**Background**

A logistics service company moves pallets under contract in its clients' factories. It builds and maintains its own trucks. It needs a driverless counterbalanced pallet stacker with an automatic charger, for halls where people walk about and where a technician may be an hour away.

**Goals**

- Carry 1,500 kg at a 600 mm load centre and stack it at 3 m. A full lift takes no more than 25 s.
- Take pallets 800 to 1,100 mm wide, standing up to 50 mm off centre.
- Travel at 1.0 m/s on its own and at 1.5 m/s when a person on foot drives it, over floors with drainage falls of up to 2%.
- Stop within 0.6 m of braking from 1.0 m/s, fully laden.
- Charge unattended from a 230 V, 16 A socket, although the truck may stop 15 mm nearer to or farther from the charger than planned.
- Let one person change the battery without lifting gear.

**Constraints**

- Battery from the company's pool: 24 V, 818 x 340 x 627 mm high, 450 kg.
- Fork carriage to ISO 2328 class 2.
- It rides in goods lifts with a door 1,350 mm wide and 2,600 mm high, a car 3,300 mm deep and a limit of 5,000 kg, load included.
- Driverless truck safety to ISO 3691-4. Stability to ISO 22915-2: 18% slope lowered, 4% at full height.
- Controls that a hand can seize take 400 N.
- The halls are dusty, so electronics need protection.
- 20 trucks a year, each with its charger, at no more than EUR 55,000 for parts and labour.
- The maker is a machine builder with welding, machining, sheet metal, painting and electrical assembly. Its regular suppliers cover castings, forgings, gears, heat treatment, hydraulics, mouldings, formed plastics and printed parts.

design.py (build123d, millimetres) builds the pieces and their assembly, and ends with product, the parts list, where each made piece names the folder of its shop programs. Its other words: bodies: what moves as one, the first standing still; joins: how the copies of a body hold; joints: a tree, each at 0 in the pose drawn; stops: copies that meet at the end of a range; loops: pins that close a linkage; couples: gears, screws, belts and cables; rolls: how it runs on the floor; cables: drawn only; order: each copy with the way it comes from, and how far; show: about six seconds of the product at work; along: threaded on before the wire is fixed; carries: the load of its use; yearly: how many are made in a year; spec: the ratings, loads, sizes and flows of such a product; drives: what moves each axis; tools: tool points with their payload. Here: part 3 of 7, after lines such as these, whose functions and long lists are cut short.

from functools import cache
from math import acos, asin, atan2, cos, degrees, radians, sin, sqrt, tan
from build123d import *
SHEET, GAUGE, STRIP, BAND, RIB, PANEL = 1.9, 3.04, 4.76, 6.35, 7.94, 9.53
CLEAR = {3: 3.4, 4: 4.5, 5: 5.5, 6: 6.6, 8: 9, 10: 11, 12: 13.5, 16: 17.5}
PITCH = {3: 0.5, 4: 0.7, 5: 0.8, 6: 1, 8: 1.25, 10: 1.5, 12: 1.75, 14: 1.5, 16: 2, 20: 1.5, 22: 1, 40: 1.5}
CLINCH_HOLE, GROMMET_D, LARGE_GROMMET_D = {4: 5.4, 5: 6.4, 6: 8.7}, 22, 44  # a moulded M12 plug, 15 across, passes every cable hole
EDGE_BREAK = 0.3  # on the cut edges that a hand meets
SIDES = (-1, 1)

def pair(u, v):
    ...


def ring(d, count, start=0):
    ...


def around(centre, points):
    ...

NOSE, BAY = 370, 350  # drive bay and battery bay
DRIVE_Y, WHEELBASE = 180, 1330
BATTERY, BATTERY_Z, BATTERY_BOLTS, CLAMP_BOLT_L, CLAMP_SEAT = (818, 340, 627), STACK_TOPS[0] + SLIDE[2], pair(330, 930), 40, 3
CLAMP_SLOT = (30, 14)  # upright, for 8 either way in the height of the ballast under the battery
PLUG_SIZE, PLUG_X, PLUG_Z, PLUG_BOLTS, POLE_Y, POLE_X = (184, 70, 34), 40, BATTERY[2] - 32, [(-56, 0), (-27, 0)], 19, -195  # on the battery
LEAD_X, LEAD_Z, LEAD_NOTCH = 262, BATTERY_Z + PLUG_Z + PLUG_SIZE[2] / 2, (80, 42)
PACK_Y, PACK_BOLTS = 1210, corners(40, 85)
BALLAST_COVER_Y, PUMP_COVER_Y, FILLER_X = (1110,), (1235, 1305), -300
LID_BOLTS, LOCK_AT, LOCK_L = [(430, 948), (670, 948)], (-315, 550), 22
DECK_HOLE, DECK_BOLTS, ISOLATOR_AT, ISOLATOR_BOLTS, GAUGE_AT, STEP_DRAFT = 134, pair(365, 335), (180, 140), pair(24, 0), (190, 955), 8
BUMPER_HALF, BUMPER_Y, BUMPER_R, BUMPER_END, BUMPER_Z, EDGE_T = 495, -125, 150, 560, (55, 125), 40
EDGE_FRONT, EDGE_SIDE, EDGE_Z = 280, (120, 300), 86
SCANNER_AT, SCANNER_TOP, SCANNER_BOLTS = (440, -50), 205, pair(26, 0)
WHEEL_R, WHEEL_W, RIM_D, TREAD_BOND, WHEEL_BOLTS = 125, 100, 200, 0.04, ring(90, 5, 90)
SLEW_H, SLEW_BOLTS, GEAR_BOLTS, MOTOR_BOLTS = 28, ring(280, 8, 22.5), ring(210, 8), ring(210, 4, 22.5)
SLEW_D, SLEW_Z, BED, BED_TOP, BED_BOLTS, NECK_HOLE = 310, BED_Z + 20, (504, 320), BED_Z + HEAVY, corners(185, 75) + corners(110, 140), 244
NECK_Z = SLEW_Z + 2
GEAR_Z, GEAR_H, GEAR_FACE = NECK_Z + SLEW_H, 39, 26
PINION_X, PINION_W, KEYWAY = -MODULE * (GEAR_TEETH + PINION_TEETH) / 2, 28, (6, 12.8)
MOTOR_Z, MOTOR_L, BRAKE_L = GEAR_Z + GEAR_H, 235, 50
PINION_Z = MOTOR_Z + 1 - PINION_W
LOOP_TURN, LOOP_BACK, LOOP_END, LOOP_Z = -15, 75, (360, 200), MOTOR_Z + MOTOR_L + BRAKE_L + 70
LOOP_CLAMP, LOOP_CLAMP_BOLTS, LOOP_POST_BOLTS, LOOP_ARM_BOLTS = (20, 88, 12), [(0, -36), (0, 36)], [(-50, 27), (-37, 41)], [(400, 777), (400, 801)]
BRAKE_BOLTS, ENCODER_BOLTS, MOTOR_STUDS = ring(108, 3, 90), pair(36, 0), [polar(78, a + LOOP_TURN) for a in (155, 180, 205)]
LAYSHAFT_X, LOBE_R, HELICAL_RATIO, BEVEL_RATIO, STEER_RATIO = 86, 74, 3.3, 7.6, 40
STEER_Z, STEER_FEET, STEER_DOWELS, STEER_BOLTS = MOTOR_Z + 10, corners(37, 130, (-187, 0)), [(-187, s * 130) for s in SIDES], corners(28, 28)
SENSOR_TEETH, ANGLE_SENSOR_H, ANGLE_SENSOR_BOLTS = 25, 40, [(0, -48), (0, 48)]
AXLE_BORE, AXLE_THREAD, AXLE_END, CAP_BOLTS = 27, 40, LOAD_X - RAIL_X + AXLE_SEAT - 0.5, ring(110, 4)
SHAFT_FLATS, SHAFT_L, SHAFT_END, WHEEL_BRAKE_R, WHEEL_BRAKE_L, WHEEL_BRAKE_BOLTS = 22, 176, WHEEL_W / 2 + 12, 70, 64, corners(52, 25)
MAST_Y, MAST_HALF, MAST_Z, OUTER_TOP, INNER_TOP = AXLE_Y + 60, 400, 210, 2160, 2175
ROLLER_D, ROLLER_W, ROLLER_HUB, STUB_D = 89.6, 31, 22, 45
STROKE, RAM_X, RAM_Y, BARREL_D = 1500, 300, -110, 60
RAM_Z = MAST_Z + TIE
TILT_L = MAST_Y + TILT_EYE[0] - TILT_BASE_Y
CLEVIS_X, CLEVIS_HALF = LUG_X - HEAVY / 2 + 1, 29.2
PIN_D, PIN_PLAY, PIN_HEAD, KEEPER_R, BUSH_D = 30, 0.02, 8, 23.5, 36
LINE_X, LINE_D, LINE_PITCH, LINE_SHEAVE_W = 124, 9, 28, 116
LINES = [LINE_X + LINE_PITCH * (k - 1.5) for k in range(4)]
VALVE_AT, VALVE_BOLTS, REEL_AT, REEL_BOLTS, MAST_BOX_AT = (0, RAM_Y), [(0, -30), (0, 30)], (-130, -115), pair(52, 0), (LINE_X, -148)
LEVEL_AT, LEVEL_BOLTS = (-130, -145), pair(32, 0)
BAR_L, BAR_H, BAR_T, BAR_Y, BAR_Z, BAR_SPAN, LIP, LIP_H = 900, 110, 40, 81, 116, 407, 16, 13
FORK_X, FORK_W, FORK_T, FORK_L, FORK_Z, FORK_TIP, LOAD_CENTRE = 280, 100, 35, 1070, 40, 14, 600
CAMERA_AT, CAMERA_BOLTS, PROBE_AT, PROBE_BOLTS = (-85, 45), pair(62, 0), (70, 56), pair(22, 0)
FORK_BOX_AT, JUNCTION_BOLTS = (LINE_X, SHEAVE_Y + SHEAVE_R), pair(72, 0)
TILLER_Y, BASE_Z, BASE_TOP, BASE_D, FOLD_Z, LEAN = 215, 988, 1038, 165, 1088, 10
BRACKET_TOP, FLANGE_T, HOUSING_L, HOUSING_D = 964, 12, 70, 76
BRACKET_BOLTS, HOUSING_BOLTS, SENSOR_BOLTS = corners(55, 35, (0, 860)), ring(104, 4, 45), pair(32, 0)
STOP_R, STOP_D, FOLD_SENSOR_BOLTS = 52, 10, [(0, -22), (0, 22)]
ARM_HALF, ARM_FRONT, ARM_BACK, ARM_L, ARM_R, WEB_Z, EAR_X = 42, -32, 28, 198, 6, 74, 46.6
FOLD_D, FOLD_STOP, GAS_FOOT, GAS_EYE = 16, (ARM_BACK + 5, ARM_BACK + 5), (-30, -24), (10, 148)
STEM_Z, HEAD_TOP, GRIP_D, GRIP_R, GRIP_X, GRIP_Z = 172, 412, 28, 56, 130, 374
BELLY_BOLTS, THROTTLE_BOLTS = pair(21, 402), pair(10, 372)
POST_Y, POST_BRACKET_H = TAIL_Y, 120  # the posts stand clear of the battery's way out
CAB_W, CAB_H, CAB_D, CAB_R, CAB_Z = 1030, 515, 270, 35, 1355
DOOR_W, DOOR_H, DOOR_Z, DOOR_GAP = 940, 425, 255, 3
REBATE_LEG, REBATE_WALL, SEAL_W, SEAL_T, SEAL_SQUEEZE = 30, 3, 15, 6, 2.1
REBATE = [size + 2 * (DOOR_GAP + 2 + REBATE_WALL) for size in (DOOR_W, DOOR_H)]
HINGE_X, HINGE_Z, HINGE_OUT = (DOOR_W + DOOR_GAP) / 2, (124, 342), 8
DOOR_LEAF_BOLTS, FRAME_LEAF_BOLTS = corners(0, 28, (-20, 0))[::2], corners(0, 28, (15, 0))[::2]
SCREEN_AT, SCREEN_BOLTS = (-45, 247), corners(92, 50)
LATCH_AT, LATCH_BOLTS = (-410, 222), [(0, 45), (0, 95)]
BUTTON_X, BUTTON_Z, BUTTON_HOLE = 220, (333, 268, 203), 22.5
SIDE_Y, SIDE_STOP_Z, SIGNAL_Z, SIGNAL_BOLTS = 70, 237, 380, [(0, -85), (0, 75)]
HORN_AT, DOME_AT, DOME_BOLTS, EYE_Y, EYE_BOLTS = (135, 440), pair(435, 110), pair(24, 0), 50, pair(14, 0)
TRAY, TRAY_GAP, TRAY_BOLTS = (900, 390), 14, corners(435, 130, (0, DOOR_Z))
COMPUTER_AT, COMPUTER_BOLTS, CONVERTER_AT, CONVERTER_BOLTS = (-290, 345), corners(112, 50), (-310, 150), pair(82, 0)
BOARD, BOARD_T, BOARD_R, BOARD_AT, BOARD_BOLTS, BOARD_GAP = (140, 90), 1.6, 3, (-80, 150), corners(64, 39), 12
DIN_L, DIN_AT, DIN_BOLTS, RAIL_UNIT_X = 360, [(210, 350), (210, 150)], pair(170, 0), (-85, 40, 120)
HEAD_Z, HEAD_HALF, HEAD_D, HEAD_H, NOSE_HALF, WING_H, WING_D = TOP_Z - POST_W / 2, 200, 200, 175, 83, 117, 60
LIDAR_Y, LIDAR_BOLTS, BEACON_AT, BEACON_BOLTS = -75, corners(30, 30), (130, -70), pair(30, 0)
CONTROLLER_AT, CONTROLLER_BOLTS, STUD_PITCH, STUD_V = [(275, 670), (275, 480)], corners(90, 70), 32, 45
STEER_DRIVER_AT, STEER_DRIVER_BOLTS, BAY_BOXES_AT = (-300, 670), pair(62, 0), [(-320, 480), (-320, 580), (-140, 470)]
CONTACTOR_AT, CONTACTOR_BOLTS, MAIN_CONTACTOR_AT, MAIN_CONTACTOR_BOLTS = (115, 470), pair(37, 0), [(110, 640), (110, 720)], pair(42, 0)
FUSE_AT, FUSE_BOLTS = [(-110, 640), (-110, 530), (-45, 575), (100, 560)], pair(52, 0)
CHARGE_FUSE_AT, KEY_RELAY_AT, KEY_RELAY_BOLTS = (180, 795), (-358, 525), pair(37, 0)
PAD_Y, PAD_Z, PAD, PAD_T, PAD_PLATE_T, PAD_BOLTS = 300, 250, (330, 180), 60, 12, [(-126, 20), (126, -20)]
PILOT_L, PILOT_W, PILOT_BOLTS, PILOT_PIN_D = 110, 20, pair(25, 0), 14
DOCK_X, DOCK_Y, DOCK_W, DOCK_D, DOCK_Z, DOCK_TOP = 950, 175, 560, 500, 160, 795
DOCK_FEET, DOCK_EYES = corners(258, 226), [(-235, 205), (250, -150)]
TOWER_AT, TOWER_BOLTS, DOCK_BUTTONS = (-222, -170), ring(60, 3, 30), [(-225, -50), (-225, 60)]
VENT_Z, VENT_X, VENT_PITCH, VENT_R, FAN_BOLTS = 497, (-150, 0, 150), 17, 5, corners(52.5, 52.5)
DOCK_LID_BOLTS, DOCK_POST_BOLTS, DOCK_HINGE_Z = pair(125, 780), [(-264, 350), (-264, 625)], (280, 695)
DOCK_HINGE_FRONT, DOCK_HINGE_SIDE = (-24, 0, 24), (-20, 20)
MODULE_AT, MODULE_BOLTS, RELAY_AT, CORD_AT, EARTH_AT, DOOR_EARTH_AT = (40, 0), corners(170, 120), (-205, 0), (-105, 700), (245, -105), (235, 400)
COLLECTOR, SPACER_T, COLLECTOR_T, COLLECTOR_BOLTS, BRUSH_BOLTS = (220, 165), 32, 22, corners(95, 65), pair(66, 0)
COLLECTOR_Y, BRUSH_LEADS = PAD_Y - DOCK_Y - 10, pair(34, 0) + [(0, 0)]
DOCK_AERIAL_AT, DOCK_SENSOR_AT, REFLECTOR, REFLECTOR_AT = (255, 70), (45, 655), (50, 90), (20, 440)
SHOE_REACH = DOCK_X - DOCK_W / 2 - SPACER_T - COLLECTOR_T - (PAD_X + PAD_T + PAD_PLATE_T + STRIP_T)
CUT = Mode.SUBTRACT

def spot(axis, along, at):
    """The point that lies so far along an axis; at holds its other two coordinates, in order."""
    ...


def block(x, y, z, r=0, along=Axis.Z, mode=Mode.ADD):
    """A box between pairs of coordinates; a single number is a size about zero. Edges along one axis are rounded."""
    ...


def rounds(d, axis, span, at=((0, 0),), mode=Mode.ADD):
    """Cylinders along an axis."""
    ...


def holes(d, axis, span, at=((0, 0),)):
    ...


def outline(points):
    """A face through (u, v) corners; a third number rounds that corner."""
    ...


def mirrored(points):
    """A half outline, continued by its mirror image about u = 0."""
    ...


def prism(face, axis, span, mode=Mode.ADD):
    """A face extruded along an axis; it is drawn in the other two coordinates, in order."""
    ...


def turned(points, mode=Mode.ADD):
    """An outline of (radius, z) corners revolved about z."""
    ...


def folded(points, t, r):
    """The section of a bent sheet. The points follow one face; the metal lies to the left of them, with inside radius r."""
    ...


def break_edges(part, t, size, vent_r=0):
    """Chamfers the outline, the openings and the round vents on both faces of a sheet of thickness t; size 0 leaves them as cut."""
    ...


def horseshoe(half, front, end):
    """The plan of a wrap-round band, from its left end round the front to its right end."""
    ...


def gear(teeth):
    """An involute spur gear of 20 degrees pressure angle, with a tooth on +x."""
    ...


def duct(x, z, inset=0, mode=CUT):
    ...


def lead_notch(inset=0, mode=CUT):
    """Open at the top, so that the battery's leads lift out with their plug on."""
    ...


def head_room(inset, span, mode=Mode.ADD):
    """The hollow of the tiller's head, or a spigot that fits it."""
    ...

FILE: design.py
def make_charger_shell(edge=EDGE_BREAK):
    w, d = DOCK_W / 2, DOCK_D / 2
    with BuildPart() as part:
        prism(folded([(w, SHEET - d), (w, d), (-w, d), (-w, SHEET - d)], SHEET, SHEET), "z", (DOCK_Z, DOCK_TOP - GAUGE))
        holes(CLINCH_HOLE[6], "x", (-w, 0), around((COLLECTOR_Y, PAD_Z), COLLECTOR_BOLTS))
        holes(GROMMET_D, "x", (-w, 0), around((COLLECTOR_Y, PAD_Z), BRUSH_LEADS))
        holes(CLINCH_HOLE[4], "x", (0, w), [(14 - d, z + k) for z in DOCK_HINGE_Z for k in DOCK_HINGE_SIDE])
        holes(20.3, "x", (0, w), [CORD_AT])
        holes(BUTTON_HOLE, "x", (-w, 0), [DOCK_SENSOR_AT])
        with BuildSketch(Plane.XZ.offset(-d)), Locations((0, 650)), GridLocations(30, 110, 12, 1):  # air outlet
            SlotOverall(100, 8, rotation=90)
        extrude(amount=SHEET, mode=CUT)
        break_edges(part, SHEET, edge)
    return part.part


def make_charger_base():
    with BuildPart() as part:
        block(DOCK_W - 2 * SHEET, DOCK_D - 2 * SHEET, (0, BAND), 3)
        holes(CLEAR[12], "z", (0, BAND), DOCK_FEET)
        holes(6, "z", (0, BAND), around(MODULE_AT, MODULE_BOLTS) + around(RELAY_AT, CONTACTOR_BOLTS) + [EARTH_AT])
    return part.part


def make_charger_lid(edge=EDGE_BREAK):
    w, d, bend = DOCK_W / 2, DOCK_D / 2, 2 * GAUGE + 2
    with BuildPart() as part:
        prism(folded([(d, 0), (SHEET - d, 0), (SHEET - d, -30)], GAUGE, GAUGE), "x", (35 - w, w - 35))
        block(DOCK_W, (SHEET + bend - d, d), (-GAUGE, 0))
        holes(CLINCH_HOLE[5], "y", (-d, 0), around((0, -DOCK_TOP), DOCK_LID_BOLTS))
        holes(CLINCH_HOLE[5], "z", (-GAUGE, 0), around(TOWER_AT, TOWER_BOLTS))
        holes(12, "z", (-GAUGE, 0), [TOWER_AT])
        holes(CLEAR[10], "z", (-GAUGE, 0), DOCK_EYES)
        holes(BUTTON_HOLE, "z", (-GAUGE, 0), DOCK_BUTTONS + [DOCK_AERIAL_AT])
        break_edges(part, GAUGE, edge)
    return part.part


def make_charger_post():
    """A length of 25 x 25 x 3 angle that the door is screwed to."""
    with BuildPart() as part:
        prism(outline([(0, 0), (25, 0), (25, 3), (3, 3), (3, 25), (0, 25)]), "z", (DOCK_Z + 60, DOCK_TOP - 60))
        holes(CLINCH_HOLE[5], "y", (0, 3), around((DOCK_W / 2 - SHEET, 0), DOCK_POST_BOLTS))
    return part.part


def make_charger_door(edge=EDGE_BREAK):
    with BuildPart() as part:
        block(DOCK_W, (0, SHEET), (DOCK_Z, DOCK_TOP))
        with BuildSketch(Plane.XZ), Locations([(x, VENT_Z) for x in VENT_X]), GridLocations(VENT_PITCH, VENT_PITCH, 6, 6):
            Circle(VENT_R)  # too small for a finger to reach the fan
        extrude(amount=-SHEET, mode=CUT)
        holes(CLEAR[4], "y", (0, SHEET), around((0, VENT_Z), FAN_BOLTS))
        holes(CLEAR[5], "y", (0, SHEET), DOCK_LID_BOLTS + DOCK_POST_BOLTS)
        holes(6, "y", (0, SHEET), [DOOR_EARTH_AT])  # flush earth stud
        holes(CLINCH_HOLE[4], "y", (0, SHEET), [(DOCK_W / 2 - 14, z + k) for z in DOCK_HINGE_Z for k in DOCK_HINGE_FRONT])
        break_edges(part, SHEET, edge, VENT_R)
    return part.part


# ---------------------------------------------------------------- bought parts
# Tapped holes of bought units, as thread diameter, axis, span and places.

GEARBOX_TAPS = (10, "z", (NECK_Z, NECK_Z - 22), GEAR_BOLTS)
HUB_TAPS = (12, "x", (12, 31), [(u, WHEEL_R + v) for u, v in WHEEL_BOLTS])
MOTOR_TAPS = (6, "z", (MOTOR_L, MOTOR_L - 14), BRAKE_BOLTS)
BRAKE_TAPS = (4, "z", (BRAKE_L, BRAKE_L - 10), ENCODER_BOLTS)
LOOP_POST_TAPS = (5, "z", (BRAKE_L, BRAKE_L - 12), [tuple(Vector(p).rotate(Axis.Z, LOOP_TURN))[:2] for p in LOOP_POST_BOLTS])
REDUCER_TAPS = (6, "z", (0, 14), STEER_BOLTS)
STEER_SHAFT_TAPS = (6, "z", (PINION_Z - STEER_Z - BAND + 0.5, PINION_Z - STEER_Z - BAND + 18), [(0, 0)])
BATTERY_TAPS = (6, "z", (PLUG_Z, PLUG_Z - 13), around((PLUG_X, 0), PLUG_BOLTS))
VALVE_TAPS = (14, "y", (-16, -3), [(0, 72)])
BARREL_TAPS = (12, "z", (0, 26), [(0, 0)])
RAM_TAPS = (12, "z", (INNER_TOP - RAM_Z, INNER_TOP - RAM_Z - 26), [(0, 0)])
CLEVIS_TAPS = [(8, "x", (s * CLEVIS_HALF, s * (CLEVIS_HALF - 15)), [(0, KEEPER_R)]) for s in SIDES]
HOOK_TAPS = (20, "z", (BAR_Z + BAR_SPAN + 37, BAR_Z + BAR_SPAN + 14), [(0, -LIP / 2)])
SCANNER_TAPS = (5, "z", (0, 10), SCANNER_BOLTS)
EDGE_TAPS = [(6, "y", (BUMPER_Y, BUMPER_Y - 11), pair(EDGE_FRONT, EDGE_Z))] + [(6, "x", (s * BUMPER_HALF, s * (BUMPER_HALF + 11)), [(y, EDGE_Z) for y in EDGE_SIDE]) for s in SIDES]
THROTTLE_TAPS = (4, "y", (ARM_FRONT, ARM_FRONT - 11), THROTTLE_BOLTS)
BELLY_TAPS = (4, "y", (ARM_FRONT + 5.1, ARM_FRONT + 17), BELLY_BOLTS)
SCREEN_TAPS = (4, "z", (0, 6.5), SCREEN_BOLTS)
CAM_Z, SQUARE_L = -SHEET - REBATE_LEG, 2.8
LATCH_TAPS, CAM_TAPS, LOCK_TAPS = (4, "z", (0, 8), LATCH_BOLTS), *[(5, "z", (z - SQUARE_L, z + 8), [(0, 0)]) for z in (CAM_Z, -LOCK_L)]
FOLD_SENSOR_TAPS = (4, "z", (0, 8), FOLD_SENSOR_BOLTS)
DOOR_LEAF_TAPS, FRAME_LEAF_TAPS = (5, "z", (0, HINGE_OUT), DOOR_LEAF_BOLTS), (5, "z", (0, HINGE_OUT), FRAME_LEAF_BOLTS)
SIGNAL_TAPS, DOME_TAPS, EYE_TAPS = (4, "z", (0, 9), SIGNAL_BOLTS), (4, "z", (0, 9), DOME_BOLTS), (4, "z", (0, 8), EYE_BOLTS)
ISOLATOR_TAPS, KNOB_TAPS = (5, "z", (0, -10), ISOLATOR_BOLTS), (8, "z", (0, 16), [(0, 0)])
FAN_TAPS, BRUSH_TAPS = (4, "z", (0, 25), FAN_BOLTS), (6, "z", (0, 12), BRUSH_BOLTS)
PUMP_STUDS, TILT_PORTS, ISOLATOR_STEM = (220, 260, 300), (385, 90), 18
WASHERS = {"ISO7093 M5": (5.3, 15, 1.2), "ISO7093 M6": (6.4, 18, 1.6), "ISO7089 M10": (10.5, 20, 2), "ISO7089 M16": (17, 30, 3)}  # bore, outside, thickness
PANEL_THREAD, GLAND_THREAD = (22, "z", (0, -14), [(0, 0)]), (20, "z", (0, -12), [(0, 0)])


def threads(*taps, male=False):
    return [{"male": male, "d": d, "pitch": PITCH[d], "from": spot(axis, span[0], p), "to": spot(axis, span[1], p)} for d, axis, span, at in taps for p in at]


def hexagon(across, span, mode=Mode.ADD):
    prism(outline(ring(across / cos(radians(30)), 6)), "z", span, mode)


@cache
def make_fastener(name):
    """A screw, nut, washer, pin or clinch part, by its standard and size."""
    standard, size = name.split()
    d, length = ([float(v) for v in size.lstrip("M").split("x")] + [0])[:2]
    flats = {4: 7, 5: 8, 6: 10, 8: 13, 10: 16, 12: 18, 16: 24}.get(d)
    with BuildPart() as part:
        if standard == "ISO4762":
            head = {4: 7, 5: 8.5, 6: 10, 8: 13, 10: 16, 12: 18}[d] / 2
            turned([(0, -length), (d / 2, -length), (d / 2, 0), (head, 0), (head, 0.9 * d), (head - 0.1 * d, d), (0, d)])
            hexagon(0.8 * d, (0.45 * d, d), CUT)
        elif standard == "ISO7380":
            head, high = {3: 5.7, 4: 7.6, 5: 9.5, 6: 10.5, 8: 14}[d] / 2, 0.55 * d
            turned([(0, -length), (d / 2, -length), (d / 2, 0), (head, 0), (head, 0.2 * high), (0.75 * head, 0.7 * high), (0.45 * head, high), (0, high)])
            hexagon(0.6 * d, (0.4 * high, high), CUT)
        elif standard == "ISO4017":
            rounds(d, "z", (-length, 0))
            hexagon(flats, (0, {10: 6.4, 12: 7.5, 16: 10}[d]))
        elif standard == "ISO4032":
            hexagon(flats, (0, {6: 5.2, 10: 8.4, 12: 10.8, 16: 14.8}[d]))
            holes(d, "z", (0, d))
        elif standard == "ISO7040":
            hexagon(flats, (0, 0.94 * d))
            rounds(1.5 * d, "z", (0, 1.24 * d))
            holes(d, "z", (0, 2 * d))
        elif name in WASHERS:
            bore, outside, t = WASHERS[name]
            rounds(outside, "z", (0, t))
            holes(bore, "z", (0, t))
        elif standard == "STUD":
            rounds(d, "z", (0, length))
        elif standard in ("ISO2338", "ISO8734"):
            turned([(0, 0), (0.4 * d, 0), (d / 2, 0.1 * d), (d / 2, length - 0.1 * d), (0.4 * d, length), (0, length)])
        elif standard == "CLINCH":
            (body, high), shank = {4: (7.9, 2), 5: (8.7, 2), 6: (11, 4)}[d], CLINCH_HOLE[d]
            turned([(d / 2, -0.9), (shank / 2, -0.9), (shank / 2, 0), (body / 2, 0), (body / 2, high), (d / 2, high)])
        elif standard == "STANDOFF":
            rounds({3: 4.2, 5: 7.1}[d], "z", (0, length))
            holes(d, "z", (0, length))
    return part.part


@cache
def make_ring(outer, inner, width):
    """A bearing ring or a washer."""
    with BuildPart() as part:
        r, bore, edge = outer / 2, inner / 2, 0.6 if width > 9 else 0.2
        turned([(bore + edge, 0), (r - edge, 0), (r, edge), (r, width - edge), (r - edge, width), (bore + edge, width), (bore, width - edge), (bore, edge)])
    return part.part


@cache
def make_thin_nut(d, flats, high):
    with BuildPart() as part:
        hexagon(flats, (0, high))
        holes(d, "z", (0, high))
    return part.part


@cache
def make_tyre(r, bore):
    w = WHEEL_W / 2
    with BuildPart() as part:
        turned([(bore / 2, -w), (r - 2, 2 - w), (r, 4 - w), (r, w - 4), (r - 2, w - 2), (bore / 2, w)])
    return part.part


def make_slewing_ring(outer):
    with BuildPart() as part:
        if outer:
            turned([(120.1, 0), (SLEW_D / 2, 0), (SLEW_D / 2, SLEW_H), (120.1, SLEW_H), (120.1, 21), (126.1, 15), (120.1, 9)])
            holes(CLEAR[12], "z", (0, SLEW_H), SLEW_BOLTS)
        else:
            turned([(90, 2), (120, 2), (120, 9), (126, 15), (120, 21), (120, SLEW_H + 2), (90, SLEW_H + 2)])
            holes(CLEAR[10], "z", (0, SLEW_H + 2), GEAR_BOLTS)
    return part.part


def make_gearbox_case():
    """A helical stage lies over the wheel, a bevel stage beside it."""
    axle = [(0, WHEEL_R)]
    with BuildPart() as part:
        rounds(236, "z", (256, NECK_Z))
        rounds(2 * LOBE_R, "z", (256, 298), [(LAYSHAFT_X, 0)])
        rounds(179.9, "z", (NECK_Z, GEAR_Z + 10))
        block((56, 126), 110, (WHEEL_R, 257), 12)
        rounds(172, "x", (56, 126), axle)
        rounds(92, "x", (33, 56), axle)
        holes(138, "z", (263, 292), [(LAYSHAFT_X, 0)])
        holes(60, "z", (263, GEAR_Z + 10))
        holes(24.1, "z", (WHEEL_R + 80, 263), [(LAYSHAFT_X, 0)])
        holes(160, "x", (61, 108), axle)
        holes(45.1, "x", (33, 120), axle)
        holes(*GEARBOX_TAPS)
    return part.part


def make_gearbox_input():
    socket = (MOTOR_Z - 95, MOTOR_Z - 55)
    with BuildPart() as part:
        rounds(2 * LAYSHAFT_X / (1 + HELICAL_RATIO) - 0.3, "z", (263.1, 292))
        rounds(36, "z", (292, socket[1]))
        rounds(59.9, "z", (302, 322))
        holes(22, "z", socket)
        block((0, 13.8), KEYWAY[0], socket, mode=CUT)  # keyway to DIN 6885 for a 22 shaft
    return part.part


def make_gearbox_layshaft():
    with BuildPart() as part:
        rounds(2 * LAYSHAFT_X * HELICAL_RATIO / (1 + HELICAL_RATIO) - 0.3, "z", (263.1, 291.9))
        turned([(0, WHEEL_R + 56), (8, WHEEL_R + 56), (12, WHEEL_R + 78), (12, 264), (0, 264)])
    return part.part


def make_gearbox_output():
    axle = [(0, WHEEL_R)]
    with BuildPart() as part:
        rounds(59.9, "x", (2, 12), axle)
        rounds(120, "x", (12, 31), axle)
        rounds(45, "x", (31, 119.9), axle)
        rounds(152, "x", (61.1, 73.8), axle)
        holes(*HUB_TAPS)
    return part.part


def make_traction_stator():
    with BuildPart() as part:
        turned([(12.6, -8), (89.9, -8), (89.9, 0), (116, 0), (116, 12), (88, 12), (88, 35), (94, 35), (94, 195), (90, 195), (90, MOTOR_L), (12.6, MOTOR_L),
                (12.6, MOTOR_L - 25), (47.5, MOTOR_L - 25), (47.5, 20), (12.6, 20)])
        for z in range(45, 190, 20):
            turned([(88, z), (95, z), (95, z + 8), (88, z + 8)], CUT)
        rounds(10, "z", (MOTOR_L, MOTOR_L + 20), MOTOR_STUDS)
        holes(CLEAR[8], "z", (0, 12), MOTOR_BOLTS)
        holes(*MOTOR_TAPS)
    return part.part


def make_traction_rotor():
    top = MOTOR_L + BRAKE_L + 15
    with BuildPart() as part:
        turned([(0, -90), (11.01, -90), (11.01, -50), (12.5, -50), (12.5, 20.1), (47, 20.1), (47, MOTOR_L - 25.1), (12.5, MOTOR_L - 25.1), (12.5, MOTOR_L + 1), (10, MOTOR_L + 1),
                (10, MOTOR_L + 30), (5, MOTOR_L + 30), (5, top), (0, top)])
        block((0, 13.5), KEYWAY[0], (-86, -58))
    return part.part


def make_brake_body():
    with BuildPart() as part:
        turned([(14, 0), (63, 0), (63, BRAKE_L), (14, BRAKE_L), (14, 16.2), (47, 16.2), (47, 6), (14, 6)])
        holes(CLEAR[6], "z", (0, BRAKE_L), BRAKE_BOLTS)
        holes(*BRAKE_TAPS)
        holes(*LOOP_POST_TAPS)
    return part.part


def make_wheel_encoder():
    with BuildPart() as part:
        block(84, 20, (0, 3), 5)
        rounds(58, "z", (0, 34))
        holes(10.1, "z", (0, 18))
        holes(CLEAR[4], "z", (0, 3), ENCODER_BOLTS)
    return part.part


def make_steering_reducer():
    with BuildPart() as part:
        block(80, 80, (0, 22), 8)
        rounds(80, "z", (22, 92))
        rounds(40, "z", (-5, 0))
        holes(25.1, "z", (-5, 30))
        holes(66, "z", (30, 92))
        holes(*REDUCER_TAPS)
    return part.part


def make_steering_output():
    foot = PINION_Z - STEER_Z - BAND
    with BuildPart() as part:
        turned([(0, foot + 0.5), (9.99, foot + 0.5), (9.99, foot + PINION_W), (12.5, foot + PINION_W), (12.5, 30.1), (32.9, 30.1), (32.9, 80), (0, 80)])
        block((0, 12.5), 5.98, (foot + 3, foot + PINION_W - 3))
        holes(*STEER_SHAFT_TAPS)
    return part.part


def make_steering_stator():
    with BuildPart() as part:
        block(80, 80, (92, 210), 14)
        holes(14.1, "z", (92, 210))
        holes(43, "z", (108, 194))
        block((-52, -40), 26, (180, 204))
    return part.part


def make_steering_rotor():
    with BuildPart() as part:
        rounds(14, "z", (80.5, 209))
        rounds(42, "z", (108.1, 193.9))
    return part.part


def make_steering_encoder():
    with BuildPart() as part:
        turned([(0, 210), (29, 210), (29, 248, 5), (0, 248)])
    return part.part


def make_angle_sensor():
    with BuildPart() as part:
        block(40, 110, (0, 4), 6)
        rounds(40, "z", (0, ANGLE_SENSOR_H))
        holes(10.1, "z", (10, ANGLE_SENSOR_H))
        holes(CLEAR[5], "z", (0, 4), ANGLE_SENSOR_BOLTS)
    return part.part


def make_sensor_pinion():
    with BuildPart() as part:
        prism(gear(SENSOR_TEETH), "z", (ANGLE_SENSOR_H + 2, ANGLE_SENSOR_H + 16))
        rounds(10, "z", (10.1, ANGLE_SENSOR_H + 2))
    return part.part


@cache
def make_wheel_brake():
    """z = 0 lies on the rail; its recess clears the stub axle's weld."""
    with BuildPart() as part:
        turned([(36, 0), (WHEEL_BRAKE_R, 0), (WHEEL_BRAKE_R, WHEEL_BRAKE_L, 3), (0, WHEEL_BRAKE_L), (0, 36.1), (50, 36.1), (50, 13.9), (15, 13.9), (15, 9), (36, 9)])
        holes(CLEAR[8], "z", (0, WHEEL_BRAKE_L), WHEEL_BRAKE_BOLTS)
    return part.part

@cache
def make_wheel_brake_discs():
    with BuildPart() as part:
        rounds(98, "z", (14, 36))
        hexagon(SHAFT_FLATS + 0.1, (14, 36), CUT)
    return part.part


@cache
def make_axle_nut():
    with BuildPart() as part:
        rounds(58, "z", (0, 9))
        holes(AXLE_THREAD, "z", (0, 9))
        with PolarLocations(0, 4):
            block((26.5, 30), 6, (0, 9), mode=CUT)
    return part.part


@cache
def make_mast_roller():
    """Its inner ring is narrower than its tread, which leaves room for the thrust pad."""
    r, bore = ROLLER_D / 2, STUB_D / 2
    with BuildPart() as part:
        turned([(bore + 0.6, 0), (r - 0.6, 0), (r, 0.6), (r, ROLLER_W - 0.6), (r - 0.6, ROLLER_W), (32, ROLLER_W), (32, ROLLER_HUB), (bore, ROLLER_HUB), (bore, 0.6)])
    return part.part


@cache
def make_grease_nipple():
    with BuildPart() as part:
        turned([(0, -5.5), (3, -5.5), (3, 3), (2.2, 5.5), (3.25, 7.5), (2, 10), (0, 10)])
        hexagon(7, (0, 3))
    return part.part


def make_battery():
    """Twelve cells in a steel tray. Their links and end poles are fully insulated and lie below the rim; a bridge carries the plug."""
    w, d, h = BATTERY
    cells, top = [(130 * (i - 2.5), 158 * (j - 0.5)) for i in range(6) for j in range(2)], h - 47
    with BuildPart() as part:
        block(w, d, (0, h), 6)
        block(w - 12, d - 12, (top - 10, h), mode=CUT)
        with Locations(cells):
            block(124, 152, (top - 10, top))
        rounds(30, "z", (top, top + 14), cells)
        rounds(30, "z", (top, h - 4), [(POLE_X, s * POLE_Y) for s in SIDES])
        block((PLUG_X - PLUG_SIZE[0] / 2, PLUG_X), PLUG_SIZE[1], (top - 10, PLUG_Z))
        block((LEAD_X - LEAD_NOTCH[0] / 2, LEAD_X + LEAD_NOTCH[0] / 2), (-d / 2, 6 - d / 2), (PLUG_Z + 4, h + 20), 10, Axis.Y, CUT)  # the leads' way out
        holes(25, "x", (-w, w), pair(120, h - 28))  # for the hooks that draw it out
        with BuildSketch(Plane.XZ.offset(-d / 2)), Locations(around((0, -BATTERY_Z), BATTERY_BOLTS)):
            SlotOverall(*CLAMP_SLOT, rotation=90)
        extrude(amount=CLAMP_SEAT, mode=CUT)
        holes(*BATTERY_TAPS)
    return part.part


def make_manifold():
    with BuildPart() as part:
        block(110, 200, (0, 12))
        block(110, 136, (12, 175), 4)
        rounds(36, "z", (175, 222), [(-25, -40), (25, -40)])
        rounds(20, "z", (175, 188), pair(42, 0) + pair(14, 0))
        block(26, (32, 60), (175, 216), 4)
        holes(CLEAR[10], "z", (0, 12), PACK_BOLTS)
    return part.part


def make_pump_motor():
    with BuildPart() as part:
        rounds(120, "x", (55, 80), [(0, 100)])
        rounds(156, "x", (80, 325), [(0, 100)])
        rounds(10, "z", (170, 195), [(x, 0) for x in PUMP_STUDS])
    return part.part


def make_gear_pump():
    with BuildPart() as part:
        block((-140, -55), 70, (58, 142), 20, Axis.X)
        rounds(18, "z", (28, 60), [(-120, 0)])
    return part.part


def make_oil_tank():
    with BuildPart() as part:
        block((-345, -55), 170, (15, 200), 20, Axis.X)
        block((-342, -58), 164, (18, 197), 17, Axis.X, CUT)
        block((-58, -55), 72, (57, 143), 20, Axis.X, CUT)
        rounds(44, "z", (200, 220), [(FILLER_X, 0)])
    return part.part


@cache
def make_lift_barrel():
    length = OUTER_TOP - RAM_Z
    with BuildPart() as part:
        turned([(0, 0), (BARREL_D / 2, 0), (BARREL_D / 2, length), (20.05, length), (20.05, length - 50), (25, length - 50), (25, 60), (0, 60)])
        holes(14, "x", (0, BARREL_D / 2), [(0, 72)])  # G3/8 port with its burst valve
        holes(*BARREL_TAPS)
    return part.part


@cache
def make_lift_rod():
    """Its guide ring meets the gland at the end of the stroke."""
    guide, top = OUTER_TOP - RAM_Z - 50 - STROKE, INNER_TOP - RAM_Z
    with BuildPart() as part:
        turned([(0, 60), (20, 60), (20, guide - 40), (24.95, guide - 40), (24.95, guide), (20, guide), (20, top), (0, top)])
        holes(*RAM_TAPS)
    return part.part


def clevis(way):
    """A fork about the x axis, whose back lies toward way * y."""
    prism(outline([(-34 * way, -34, 33), (58 * way, -34), (58 * way, 34), (-34 * way, 34, 33)]), "x", (-CLEVIS_HALF, CLEVIS_HALF))
    block(2 * (CLEVIS_HALF - 15), (-35 * way, 44 * way), 70, mode=CUT)
    holes(PIN_D, "x", (-CLEVIS_HALF, CLEVIS_HALF))
    for taps in CLEVIS_TAPS:
        holes(*taps)


@cache
def make_tilt_barrel():
    with BuildPart() as part:
        clevis(1)
        rounds(63, "y", (58, 420))
        rounds(20, "z", (-44, 0), [(0, y) for y in TILT_PORTS])
        holes(50, "y", (245, 390))
        holes(30.1, "y", (390, 420))
    return part.part


@cache
def make_tilt_rod():
    with BuildPart() as part:
        clevis(-1)
        rounds(30, "y", (-58, 320 - TILT_L))
        rounds(49.9, "y", (320 - TILT_L, 360 - TILT_L))
    return part.part


def make_flow_valve():
    with BuildPart() as part:
        block(24, 76, (0, 8))
        block(24, 32, (8, 92), 3)
        rounds(20, "x", (-24, 24), [(0, 72)])
        rounds(22, "z", (92, 104))
        holes(CLEAR[6], "z", (0, 8), VALVE_BOLTS)
        holes(*VALVE_TAPS)
    return part.part


def make_pressure_sensor():
    with BuildPart() as part:
        rounds(14, "z", (-10, 0))
        hexagon(19, (0, 8))
        rounds(19, "z", (8, 34))
        rounds(12, "z", (34, 44))
    return part.part


def make_tilt_sensor():
    with BuildPart() as part:
        flanged((78, 40), (50, 40, 32), LEVEL_BOLTS, 5, 4)
        rounds(12, "z", (32, 42), pair(12, 0))
    return part.part


def make_height_encoder():
    with BuildPart() as part:
        block(120, 60, (0, 8))
        block(84, 60, (8, 92), 16, Axis.Y)
        rounds(14, "z", (92, 110))
        holes(CLEAR[6], "z", (0, 8), REEL_BOLTS)
    return part.part


def make_wire_anchor():
    with BuildPart() as part:
        rounds(6, "z", (-10, 20))
        hexagon(10, (0, 8))
    return part.part


@cache
def make_chain_anchor():
    """Its combs take the leaf chain's last link."""
    with BuildPart() as part:
        rounds(16, "z", (-85, 25))
        block(26, 22, (25, 70), 4)
        for x in (-6, 6):
            block((x - 2.5, x + 2.5), 22, (45, 70), mode=CUT)
    return part.part


@cache
def make_fork():
    """100 x 35 x 1070 with ISO 2328 class 2A hooks; y = 0 is the back of its shank."""
    top, tip, w = BAR_Z + BAR_SPAN, FORK_T + FORK_L, (-FORK_W / 2, FORK_W / 2)
    with BuildPart() as part:
        prism(outline([(0, FORK_Z, 50), (tip - 450, FORK_Z), (tip, FORK_Z + FORK_T - FORK_TIP), (tip, FORK_Z + FORK_T), (FORK_T, FORK_Z + FORK_T, 20), (FORK_T, top + 22), (FORK_T - 15, top + 37), (0, top + 37)]), "x", w)
        prism(outline([(0, top), (0, top + 37), (-34, top + 37, 6), (-34, top - 12), (-LIP - 0.3, top - 12), (-LIP - 0.3, top)]), "x", w)
        prism(outline([(0, BAR_Z - 0.5), (0, BAR_Z - 26), (-34, BAR_Z - 26, 6), (-34, BAR_Z + 11), (-LIP - 0.3, BAR_Z + 11), (-LIP - 0.3, BAR_Z - 0.5)]), "x", w)
        holes(15.8, "z", (top, top + 37), [(0, -LIP / 2)])
        holes(*HOOK_TAPS)
        block(20, (tip - 36, tip), (FORK_Z, FORK_Z + FORK_T), mode=CUT)
    return part.part


@cache
def make_tip_sensor():
    """It lies back in a pocket of the fork's tip; its lead runs inside the blade and the shank."""
    tip, top = FORK_T + FORK_L, FORK_Z + FORK_T
    with BuildPart() as part:
        block(20, (tip - 36, tip - 4), (top - FORK_TIP + 1, top - 2))
    return part.part


@cache
def make_fork_latch():
    with BuildPart() as part:
        turned([(0, -45), (7.8, -45), (7.8, -18), (10, -18), (10, 0), (11.5, 0), (11.5, 10), (3, 10), (3, 22), (14, 22), (14, 30, 3), (0, 30)])
    return part.part


def flanged(size, body, bolts, d, flange=3):
    """A box on a thin mounting flange."""
    block(*size, (0, flange))
    block(body[0], body[1], (flange, body[2]), 4)
    holes(CLEAR[d], "z", (0, flange), bolts)


def make_pallet_camera():
    with BuildPart() as part:
        flanged((140, 40), (108, 40, 52), CAMERA_BOLTS, 5, 4)
        rounds(22, "y", (20, 24), pair(30, 30))
    return part.part


@cache
def make_junction_box():
    with BuildPart() as part:
        flanged((160, 30), (128, 30, 40), JUNCTION_BOLTS, 5, 4)
        rounds(12, "z", (40, 50), [(x - LINE_X, 0) for x in LINES])
        rounds(12, "y", (-25, -15), [(x - LINE_X, 24) for x in LINES])
    return part.part


def make_load_sensor():
    with BuildPart() as part:
        flanged((58, 30), (30, 30, 50), PROBE_BOLTS, 5, 4)
        rounds(16, "y", (15, 17), [(0, 34)])
    return part.part


@cache
def make_controller():
    with BuildPart() as part:
        flanged((200, 160), (164, 150, 63), CONTROLLER_BOLTS, 6, 8)
        rounds(14, "z", (63, 75), [(STUD_PITCH * k, STUD_V) for k in range(-2, 3)])
        block((-15, 55), (-56, -34), (63, 78), 3)
    return part.part


def make_steering_driver():
    with BuildPart() as part:
        flanged((140, 110), (106, 110, 45), STEER_DRIVER_BOLTS, 6, 4)
        block(80, (25, 45), (45, 57), 2)
        block(80, (-45, -25), (45, 57), 2)
    return part.part


@cache
def make_contactor():
    with BuildPart() as part:
        block(90, 50, (0, 3))
        rounds(48, "z", (3, 58))
        block(56, 46, (58, 84), 5)
        rounds(10, "z", (84, 100), pair(16, 0))
        holes(CLEAR[6], "z", (0, 3), CONTACTOR_BOLTS)
    return part.part


@cache
def make_main_contactor():
    with BuildPart() as part:
        block(100, 62, (0, 3))
        rounds(60, "z", (3, 58))
        block(54, 60, (58, 84), 5)
        rounds(10, "z", (84, 104), pair(18, 0))
        holes(CLEAR[6], "z", (0, 3), MAIN_CONTACTOR_BOLTS)
    return part.part


@cache
def make_fuse():
    with BuildPart() as part:
        flanged((120, 36), (88, 36, 22), FUSE_BOLTS, 6, 8)
        rounds(10, "z", (22, 42), pair(30, 0))
        block(60, 16, (26, 28))
        block(26, 22, (22, 34), 2)
    return part.part


def make_key_relay():
    """A plug-in relay between the two rows of screw terminals of its base."""
    with BuildPart() as part:
        flanged((86, 36), (62, 36, 30), KEY_RELAY_BOLTS, 5, 4)
        block(28, 28, (30, 56), 2)
    return part.part


def make_battery_plug():
    """A mated pair to the SBX350 pattern; the battery's half bridges the two auxiliary contacts."""
    length, width, high = PLUG_SIZE
    with BuildPart() as part:
        block(length, width, (0, high), 4)
        block(4, width + 4, (1, high + 2))
        holes(CLEAR[6], "z", (0, high), PLUG_BOLTS)
    return part.part


def make_isolator():
    with BuildPart() as part:
        block(64, 52, (-88, 0), 6)
        rounds(20, "z", (0, ISOLATOR_STEM))
        rounds(8, "z", (ISOLATOR_STEM, ISOLATOR_STEM + 14))
        rounds(10, "z", (-104, -88), pair(16, 0))
        holes(*ISOLATOR_TAPS)
    return part.part


def make_isolator_plate():
    with BuildPart() as part:
        block(64, 40, (0, 2), 12)
        holes(BUTTON_HOLE, "z", (0, 2))
        holes(CLEAR[5], "z", (0, 2), ISOLATOR_BOLTS)
    return part.part


def make_isolator_knob():
    with BuildPart() as part:
        turned([(0, 0), (12, 0), (14, 18), (26, 24), (26, 38, 5), (0, 41)])
        holes(*KNOB_TAPS)
    return part.part


def panel_stem(length=45):
    """The M22 barrel and contact block of a part that sits in a 22.5 hole."""
    rounds(22, "z", (-14, 0))
    rounds(20, "z", (-length, -14))


@cache
def make_stop_button():
    with BuildPart() as part:
        panel_stem()
        turned([(0, 0), (14.5, 0), (14.5, 14), (11, 14), (11, 26), (22, 28), (22, 42, 6), (0, 45)])
    return part.part


@cache
def make_stop_housing():
    with BuildPart() as part:
        panel_stem(20)
        turned([(11, 0), (32, 0), (32, 30), (26, 44), (16, 44), (16, 30), (0, 30), (0, 0)])
    return part.part


@cache
def make_stop_cap():
    with BuildPart() as part:
        turned([(0, 30), (15.9, 30), (15.9, 50), (25, 52), (25, 70, 6), (0, 73)])
    return part.part


@cache
def make_push_button():
    with BuildPart() as part:
        panel_stem()
        turned([(0, 0), (15, 0), (15, 11, 2), (11, 11), (11, 9), (0, 9)])
    return part.part


def make_key_switch():
    with BuildPart() as part:
        panel_stem()
        turned([(0, 0), (15, 0), (15, 14, 2), (0, 14)])
        block(3, 22, (14, 38), 1)
    return part.part


def make_lid_lock():
    with BuildPart() as part:
        panel_stem(LOCK_L - 0.5)
        turned([(0, 0), (16, 0), (14, 5), (0, 5)])
        holes(12.1, "z", (-LOCK_L, 5))
    return part.part


def make_lock_cylinder():
    with BuildPart() as part:
        rounds(12, "z", (-LOCK_L, 5))
        block(8, 8, (-LOCK_L - SQUARE_L, -LOCK_L))
        block(2, 8, (0, 5), mode=CUT)
        holes(*LOCK_TAPS)
    return part.part


def make_battery_gauge():
    with BuildPart() as part:
        panel_stem(26)
        rounds(22, "z", (0, 1))
        block(66, 38, (0.05, 5), 3)
    return part.part


def make_horn():
    with BuildPart() as part:
        panel_stem(24)
        turned([(0, 0), (14, 0), (14, 40), (25, 46, 4), (25, 82, 12), (0, 86)])
    return part.part


@cache
def make_aerial():
    with BuildPart() as part:
        panel_stem(20)
        turned([(0, 0), (14, 0), (14, 8), (6, 16), (4, 125, 3), (0, 125)])
    return part.part


def make_dock_sensor():
    with BuildPart() as part:
        panel_stem(20)
        block(44, 60, (0, 18), 6)
        holes(14, "z", (16, 18), [(0, -12), (0, 12)])
    return part.part


@cache
def make_gland():
    with BuildPart() as part:
        rounds(20, "z", (-12, 0))
        hexagon(24, (0, 6))
        turned([(0, 6), (12, 6), (12, 24, 4), (0, 24)])
        holes(13, "z", (-12, 24))
    return part.part


@cache
def make_grommet(hole, wall):
    """A snap-in bush that lines a cable's hole."""
    r, barb = hole / 2, -wall - 0.3
    with BuildPart() as part:
        turned([(r - 2.5, barb - 3), (r - 0.6, barb - 3), (r + 0.5, barb), (r, barb), (r, 0), (r + 2, 0), (r + 2, 1.5, 1), (r - 2.5, 1.5, 1)])
    return part.part


@cache
def make_duct_liner():
    with BuildPart() as part:
        duct(0, 0, mode=Mode.ADD)
        duct(0, 0, 2)
    return part.part


def make_notch_liner():
    with BuildPart() as part:
        lead_notch(mode=Mode.ADD)
        lead_notch(2)
    return part.part


@cache
def make_scanner():
    with BuildPart() as part:
        block(76, 76, (0, 30), 12)
        turned([(0, 30), (32, 30), (32, 42), (27, 68, 3), (0, 68)])
        holes(*SCANNER_TAPS)
    return part.part


def make_safety_edge():
    with BuildPart() as part:
        with BuildLine():
            FilletPolyline(*horseshoe(BUMPER_HALF, BUMPER_Y, BUMPER_END), radius=BUMPER_R)
        low, high = BUMPER_Z[0], BUMPER_Z[1] - 8
        sweep(Plane.XZ.offset(-BUMPER_END) * outline([(-BUMPER_HALF, low), (-BUMPER_HALF, high), (-BUMPER_HALF - EDGE_T, high, 27), (-BUMPER_HALF - EDGE_T, low, 27)]))
        for taps in EDGE_TAPS:
            holes(*taps)
    return part.part


def make_tiller_sensor():
    with BuildPart() as part:
        turned([(8.1, -32), (26, -32), (26, -4), (HOUSING_D / 2, -4), (HOUSING_D / 2, 0), (20, 0), (20, -17), (8.1, -17)])
        holes(CLEAR[4], "z", (-4, 0), SENSOR_BOLTS)
    return part.part


def make_fold_sensor():
    """Its hub turns with the fold pin."""
    with BuildPart() as part:
        block(14, 58, (0, 9), 5)
        rounds(34, "z", (0, 14))
        holes(FOLD_D + 0.1, "z", (0, 14))
        holes(*FOLD_SENSOR_TAPS)
    return part.part


def make_gas_tube():
    """Along -z from its eye."""
    with BuildPart() as part:
        rounds(15, "z", (-100, -9))
        block(8, 15, (-9, 0))
        rounds(15, "x", (-4, 4))
        holes(8.1, "x", (-4, 4))
        holes(6.1, "z", (-100, -20))
    return part.part


def make_gas_rod():
    """Along +z from its fork."""
    with BuildPart() as part:
        prism(outline(mirrored([(7, -7, 6), (7, 19)])), "x", (-8, 8))
        block(BAND + 0.3, 14, (-7, 14), mode=CUT)
        rounds(6, "z", (19, 96))
        holes(6.1, "x", (-8, 8))
    return part.part


def make_throttle():
    """Its wings are cranked towards the grips, to clear the deck when the tiller lies flat at full lock."""
    half, hub, wing = 50, (361, 383), (-GRIP_D / 2 - 9, -GRIP_D / 2 - 2)
    with BuildPart() as part:
        block(2 * half, (ARM_FRONT - 13, wing[0]), hub, 5, Axis.Y)
        block(2 * (ARM_HALF + 2), (ARM_FRONT, wing[0]), hub, mode=CUT)
        for side in SIDES:
            paddle = [(44, 361), (62, 361, 4), (70, 384), (88, 392, 4), (86, 414, 5), (52, 416, 5), (44, 400)]
            prism(outline([(side * p[0], *p[1:]) for p in paddle]), "y", wing)
        holes(*THROTTLE_TAPS)
    return part.part


def make_belly_switch():
    with BuildPart() as part:
        prism(outline([(ARM_FRONT - 8, HEAD_TOP), (ARM_BACK, HEAD_TOP), (ARM_BACK, HEAD_TOP + 42, 16), (ARM_FRONT - 8, HEAD_TOP + 42, 12)]), "x", (-37, 37))
        chamfer(part.edges().filter_by(Plane.YZ).filter_by_position(Axis.Z, HEAD_TOP + 1, HEAD_TOP + 50), 3)
        head_room(0.1, (HEAD_TOP - 20, HEAD_TOP))
        holes(*BELLY_TAPS)
    return part.part


def make_screen_case():
    with BuildPart() as part:
        block(200, 150, (0, 8), 6)
        block(168, 132, (-34, 0), 2)
        block(156, 94, (6, 8), mode=CUT)
        holes(*SCREEN_TAPS)
    return part.part


def make_screen_glass():
    with BuildPart() as part:
        block(156, 94, (6, 7.5))
    return part.part


def make_latch_handle():
    with BuildPart() as part:
        block(32, (-33, 112), (0, 10), 15)
        block(18, (12, 102), (10, 15), 8)
        rounds(20, "z", (10, 14))
        rounds(22, "z", (CAM_Z + 0.7, 0))
        holes(12.1, "z", (CAM_Z, 14))
        holes(*LATCH_TAPS)
    return part.part


def make_latch_spindle():
    with BuildPart() as part:
        rounds(12, "z", (CAM_Z, 15))
        block(8, 8, (CAM_Z - SQUARE_L, CAM_Z))
        holes(*CAM_TAPS)
    return part.part


@cache
def make_hinge_leaf(fixed):
    """The pin stands along y at z = HINGE_OUT; the fixed leaf carries it."""
    knuckles = [(-44, -22.1), (22.1, 44)] if fixed else [(-22, 22)]
    with BuildPart() as part:
        block((7.3, 26) if fixed else (-32, -7.3), 88, (0, HINGE_OUT), 2)
        for span in knuckles:
            rounds(14, "y", span, [(0, HINGE_OUT)])
            block((0, 8) if fixed else (-8, 0), span, (1, HINGE_OUT))
        rounds(6 if fixed else 6.1, "y", (-44, 44), [(0, HINGE_OUT)], Mode.ADD if fixed else CUT)
        holes(*(FRAME_LEAF_TAPS if fixed else DOOR_LEAF_TAPS))
    return part.part


@cache
def make_signal_bar():
    with BuildPart() as part:
        block(44, 200, (0, 36), 6, Axis.Y)
        block(44, (-52, 50), (12, 36), mode=CUT)
        holes(*SIGNAL_TAPS)
    return part.part


@cache
def make_signal_lens():
    with BuildPart() as part:
        block(44, 34, (12, 38), 6, Axis.Y)
    return part.part


@cache
def make_dome_lamp():
    with BuildPart() as part:
        turned([(0, 0), (44, 0), (44, 44, 34), (0, 44)])
        holes(*DOME_TAPS)
    return part.part


def make_camera_stand():
    with BuildPart() as part:
        block(42, 36, (0, 20), 5)
        block(14, 14, (20, 36))
        holes(*EYE_TAPS)
    return part.part


def make_obstacle_camera():
    with BuildPart() as part:
        block(150, 40, (36, 76), 8, Axis.Y)
        holes(18, "y", (-20, -18), [(28 * k, 52) for k in range(-2, 3)])
    return part.part


def make_lidar_base():
    with BuildPart() as part:
        block(74, 74, (0, 5), 6)
        rounds(66, "z", (5, 32))
        holes(CLEAR[5], "z", (0, 5), LIDAR_BOLTS)
    return part.part


def make_lidar_window():
    with BuildPart() as part:
        turned([(0, 32), (29, 32), (31, 78, 3), (0, 78)])
    return part.part


def make_beacon():
    with BuildPart() as part:
        block(72, 18, (0, 3), 6)
        turned([(0, 0), (24, 0), (23, 80, 5), (0, 80)])
        holes(CLEAR[4], "z", (0, 3), BEACON_BOLTS)
    return part.part


def make_computer():
    with BuildPart() as part:
        flanged((240, 150), (204, 150, 70), COMPUTER_BOLTS, 4)
        for x in range(-90, 91, 15):
            block((x - 4, x + 4), 150, (56, 70), mode=CUT)
    return part.part


def make_converter():
    with BuildPart() as part:
        flanged((180, 100), (148, 100, 45), CONVERTER_BOLTS, 4)
    return part.part


@cache
def make_din_rail():
    """35 x 7.5 top-hat rail to EN 60715."""
    with BuildPart() as part:
        prism(outline(mirrored([(13.5, 0), (13.5, 6.5), (17.5, 6.5), (17.5, 7.5), (12.5, 7.5), (12.5, 1)])), "x", (-DIN_L / 2, DIN_L / 2))
        holes(CLEAR[4], "z", (0, 1), DIN_BOLTS)
    return part.part


@cache
def make_rail_unit(width, high, deep, slices):
    """A device that clips over the lips of the rail."""
    with BuildPart() as part:
        block(width, high, (3.5, deep))
        block(width, 33.6, (3.5, 6.5), mode=CUT)
        block(width, 35.1, (6.5, 7.5), mode=CUT)
        for k in range(1, slices):
            block((width * (k / slices - 0.5) - 0.5, width * (k / slices - 0.5) + 0.5), high, (deep - 6, deep), mode=CUT)
    return part.part


def make_collector_body():
    with BuildPart() as part:
        block(150, 46, (0, 58), 5)
        block(150, 130, (0, 12), 5)
        holes(PILOT_PIN_D + 0.1, "z", (12, 58))
        holes(*BRUSH_TAPS)
    return part.part


@cache
def make_collector_shoe():
    """Pressed in by 20 of its 60 stroke; its ramps ride up onto the pad."""
    with BuildPart() as part:
        prism(outline(mirrored([(70, 12), (70, SHOE_REACH - 40), (30, SHOE_REACH)])), "y", (-16, 16))
    return part.part


def make_pilot_pin():
    """Pressed in as far as the shoes; its ball nose rides up the pad's ramps."""
    r = PILOT_PIN_D / 2
    with BuildPart() as part:
        rounds(PILOT_PIN_D, "z", (12, SHOE_REACH - r))
        with Locations((0, 0, SHOE_REACH - r)):
            Sphere(r)
    return part.part


def make_dock_reflector():
    with BuildPart() as part:
        block(*REFLECTOR, (0, 2), 3)
    return part.part


def make_charger_module():
    with BuildPart() as part:
        flanged((360, 300), (316, 300, 400), MODULE_BOLTS, 6)
        for z in range(260, 380, 20):
            block(260, (-150, -146), (z, z + 8), mode=CUT)
    return part.part


@cache
def make_earth_lug():
    with BuildPart() as part:
        rounds(12, "z", (0, 1))
        block(6, (0, -12), (0, 1))
        block(6, (-8, -18), (0, 6), 2.5, Axis.Y)
        holes(6.4, "z", (0, 1))
    return part.part


def make_fan():
    with BuildPart() as part:
        block(120, 120, (0, 25), 6)
        holes(114, "z", (0, 25))
        rounds(44, "z", (3, 25))
        with PolarLocations(0, 4, 45):
            block((20, 59), 14, (6, 22))
        holes(*FAN_TAPS)
    return part.part


@cache
def make_levelling_foot():
    with BuildPart() as part:
        turned([(0, 0), (46, 0), (46, 5), (16, 16), (10, 30), (6, 30), (6, DOCK_Z + 35), (0, DOCK_Z + 35)])
    return part.part


@cache
def make_eye_bolt():
    with BuildPart() as part:
        rounds(10, "z", (-17, 0))
        rounds(22, "z", (0, 8))
        add(Solid.make_torus(16, 4.5, Plane((0, 0, 25), z_dir=(0, 1, 0))))
    return part.part


def make_tower_pole():
    with BuildPart() as part:
        turned([(5, 0), (40, 0), (40, 6), (20, 8), (20, 55, 5), (11, 62), (11, 255), (19, 262), (19, 283), (23.5, 287), (23.5, 350), (5, 350)])
        rounds(38, "y", (-23, 23), [(0, 47)])  # knuckle of the folding foot
        holes(10, "z", (0, 70))
        holes(CLEAR[5], "z", (0, 8), TOWER_BOLTS)
        holes(11, "z", (5, 9), TOWER_BOLTS)
    return part.part


def make_tower_lens(tiers):
    with BuildPart() as part:
        turned([(0, 0), *[(r, 48 * k + z) for k in range(tiers) for r, z in ((23.5, min(k, 1)), (23.5, 47), (22, 48))], (0, 48 * tiers)])
    return part.part


def make_mains_plug():
    """A 16 A plug to IEC 60309, along z from its cord."""
    with BuildPart() as part:
        turned([(0, 0), (12, 0), (20, 30), (26, 36), (26, 92), (22, 92), (22, 128), (19, 128), (19, 96), (0, 96)])
        rounds(5, "z", (96, 126), ring(22, 3))
    return part.part


@cache
def make_corner_hinge():
    """Wraps the charger's corner, which lies on the z axis."""
    with BuildPart() as part:
        prism(outline([(-22, 0), (0, 0), (0, 22), (2, 22), (2, -2), (-22, -2)]), "z", (-36, 36))
        rounds(8, "z", (-36, 36), [(3.5, -3.5)])
        holes(CLEAR[4], "y", (-2, 0), [(-14, z) for z in DOCK_HINGE_FRONT])
        holes(CLEAR[4], "x", (0, 2), [(14, z) for z in DOCK_HINGE_SIDE])
    return part.part


# ---------------------------------------------------------------- places

FRONT, RIGHT, DOWN = Plane.XZ.location, Plane.YZ.location, Rot(180, 0, 0)  # a part's z turned that way
BACK, LEFT = Rot(0, 0, 180) * FRONT, Rot(0, 0, 180) * RIGHT
OUT, TURN, FLIP = {-1: LEFT, 1: RIGHT}, {-1: Rot(0, 0, 180), 1: Rot(0, 0, 0)}, {-1: Rot(0, 180, 0), 1: Rot(0, 0, 0)}

DRIVE, MAST, TILLER = Pos(0, DRIVE_Y), Pos(0, MAST_Y), Pos(0, TILLER_Y)
ARM = TILLER * Pos(0, 0, FOLD_Z) * Rot(LEAN, 0, 0)
CABINET, HEAD, DOCK = Pos(0, POST_Y - CAB_D, CAB_Z), Pos(0, POST_Y, HEAD_Z), Pos(DOCK_X, DOCK_Y)
DOOR, BULKHEAD, POWER = CABINET * FRONT, Pos(0, NOSE) * FRONT, Pos(0, NOSE - PANEL) * FRONT
CHARGE_FUSE, KEY_RELAY = BULKHEAD * Pos(*CHARGE_FUSE_AT), POWER * Pos(*KEY_RELAY_AT)
REBATE_BARS = [DOOR * Pos(0, DOOR_Z, CAM_Z) * Rot(0, 0, 90 * k) * Pos(-REBATE[k % 2] / 2, 0) * Rot(90, 0, 0) for k in range(4)]
TRAY_FACE = CABINET * Pos(0, CAB_D - TRAY_GAP - GAUGE) * FRONT
BOARD_SEAT = TRAY_FACE * Pos(*BOARD_AT, BOARD_GAP - GAUGE)
CAB_SIDES = [CABINET * Pos(s * CAB_W / 2, SIDE_Y) * OUT[s] for s in SIDES]
HORN = CABINET * Pos(CAB_W / 2, *HORN_AT) * RIGHT
DOMES = [CABINET * Pos(*at) * DOWN for at in DOME_AT]
EYE = CABINET * Pos(0, EYE_Y, CAB_H)
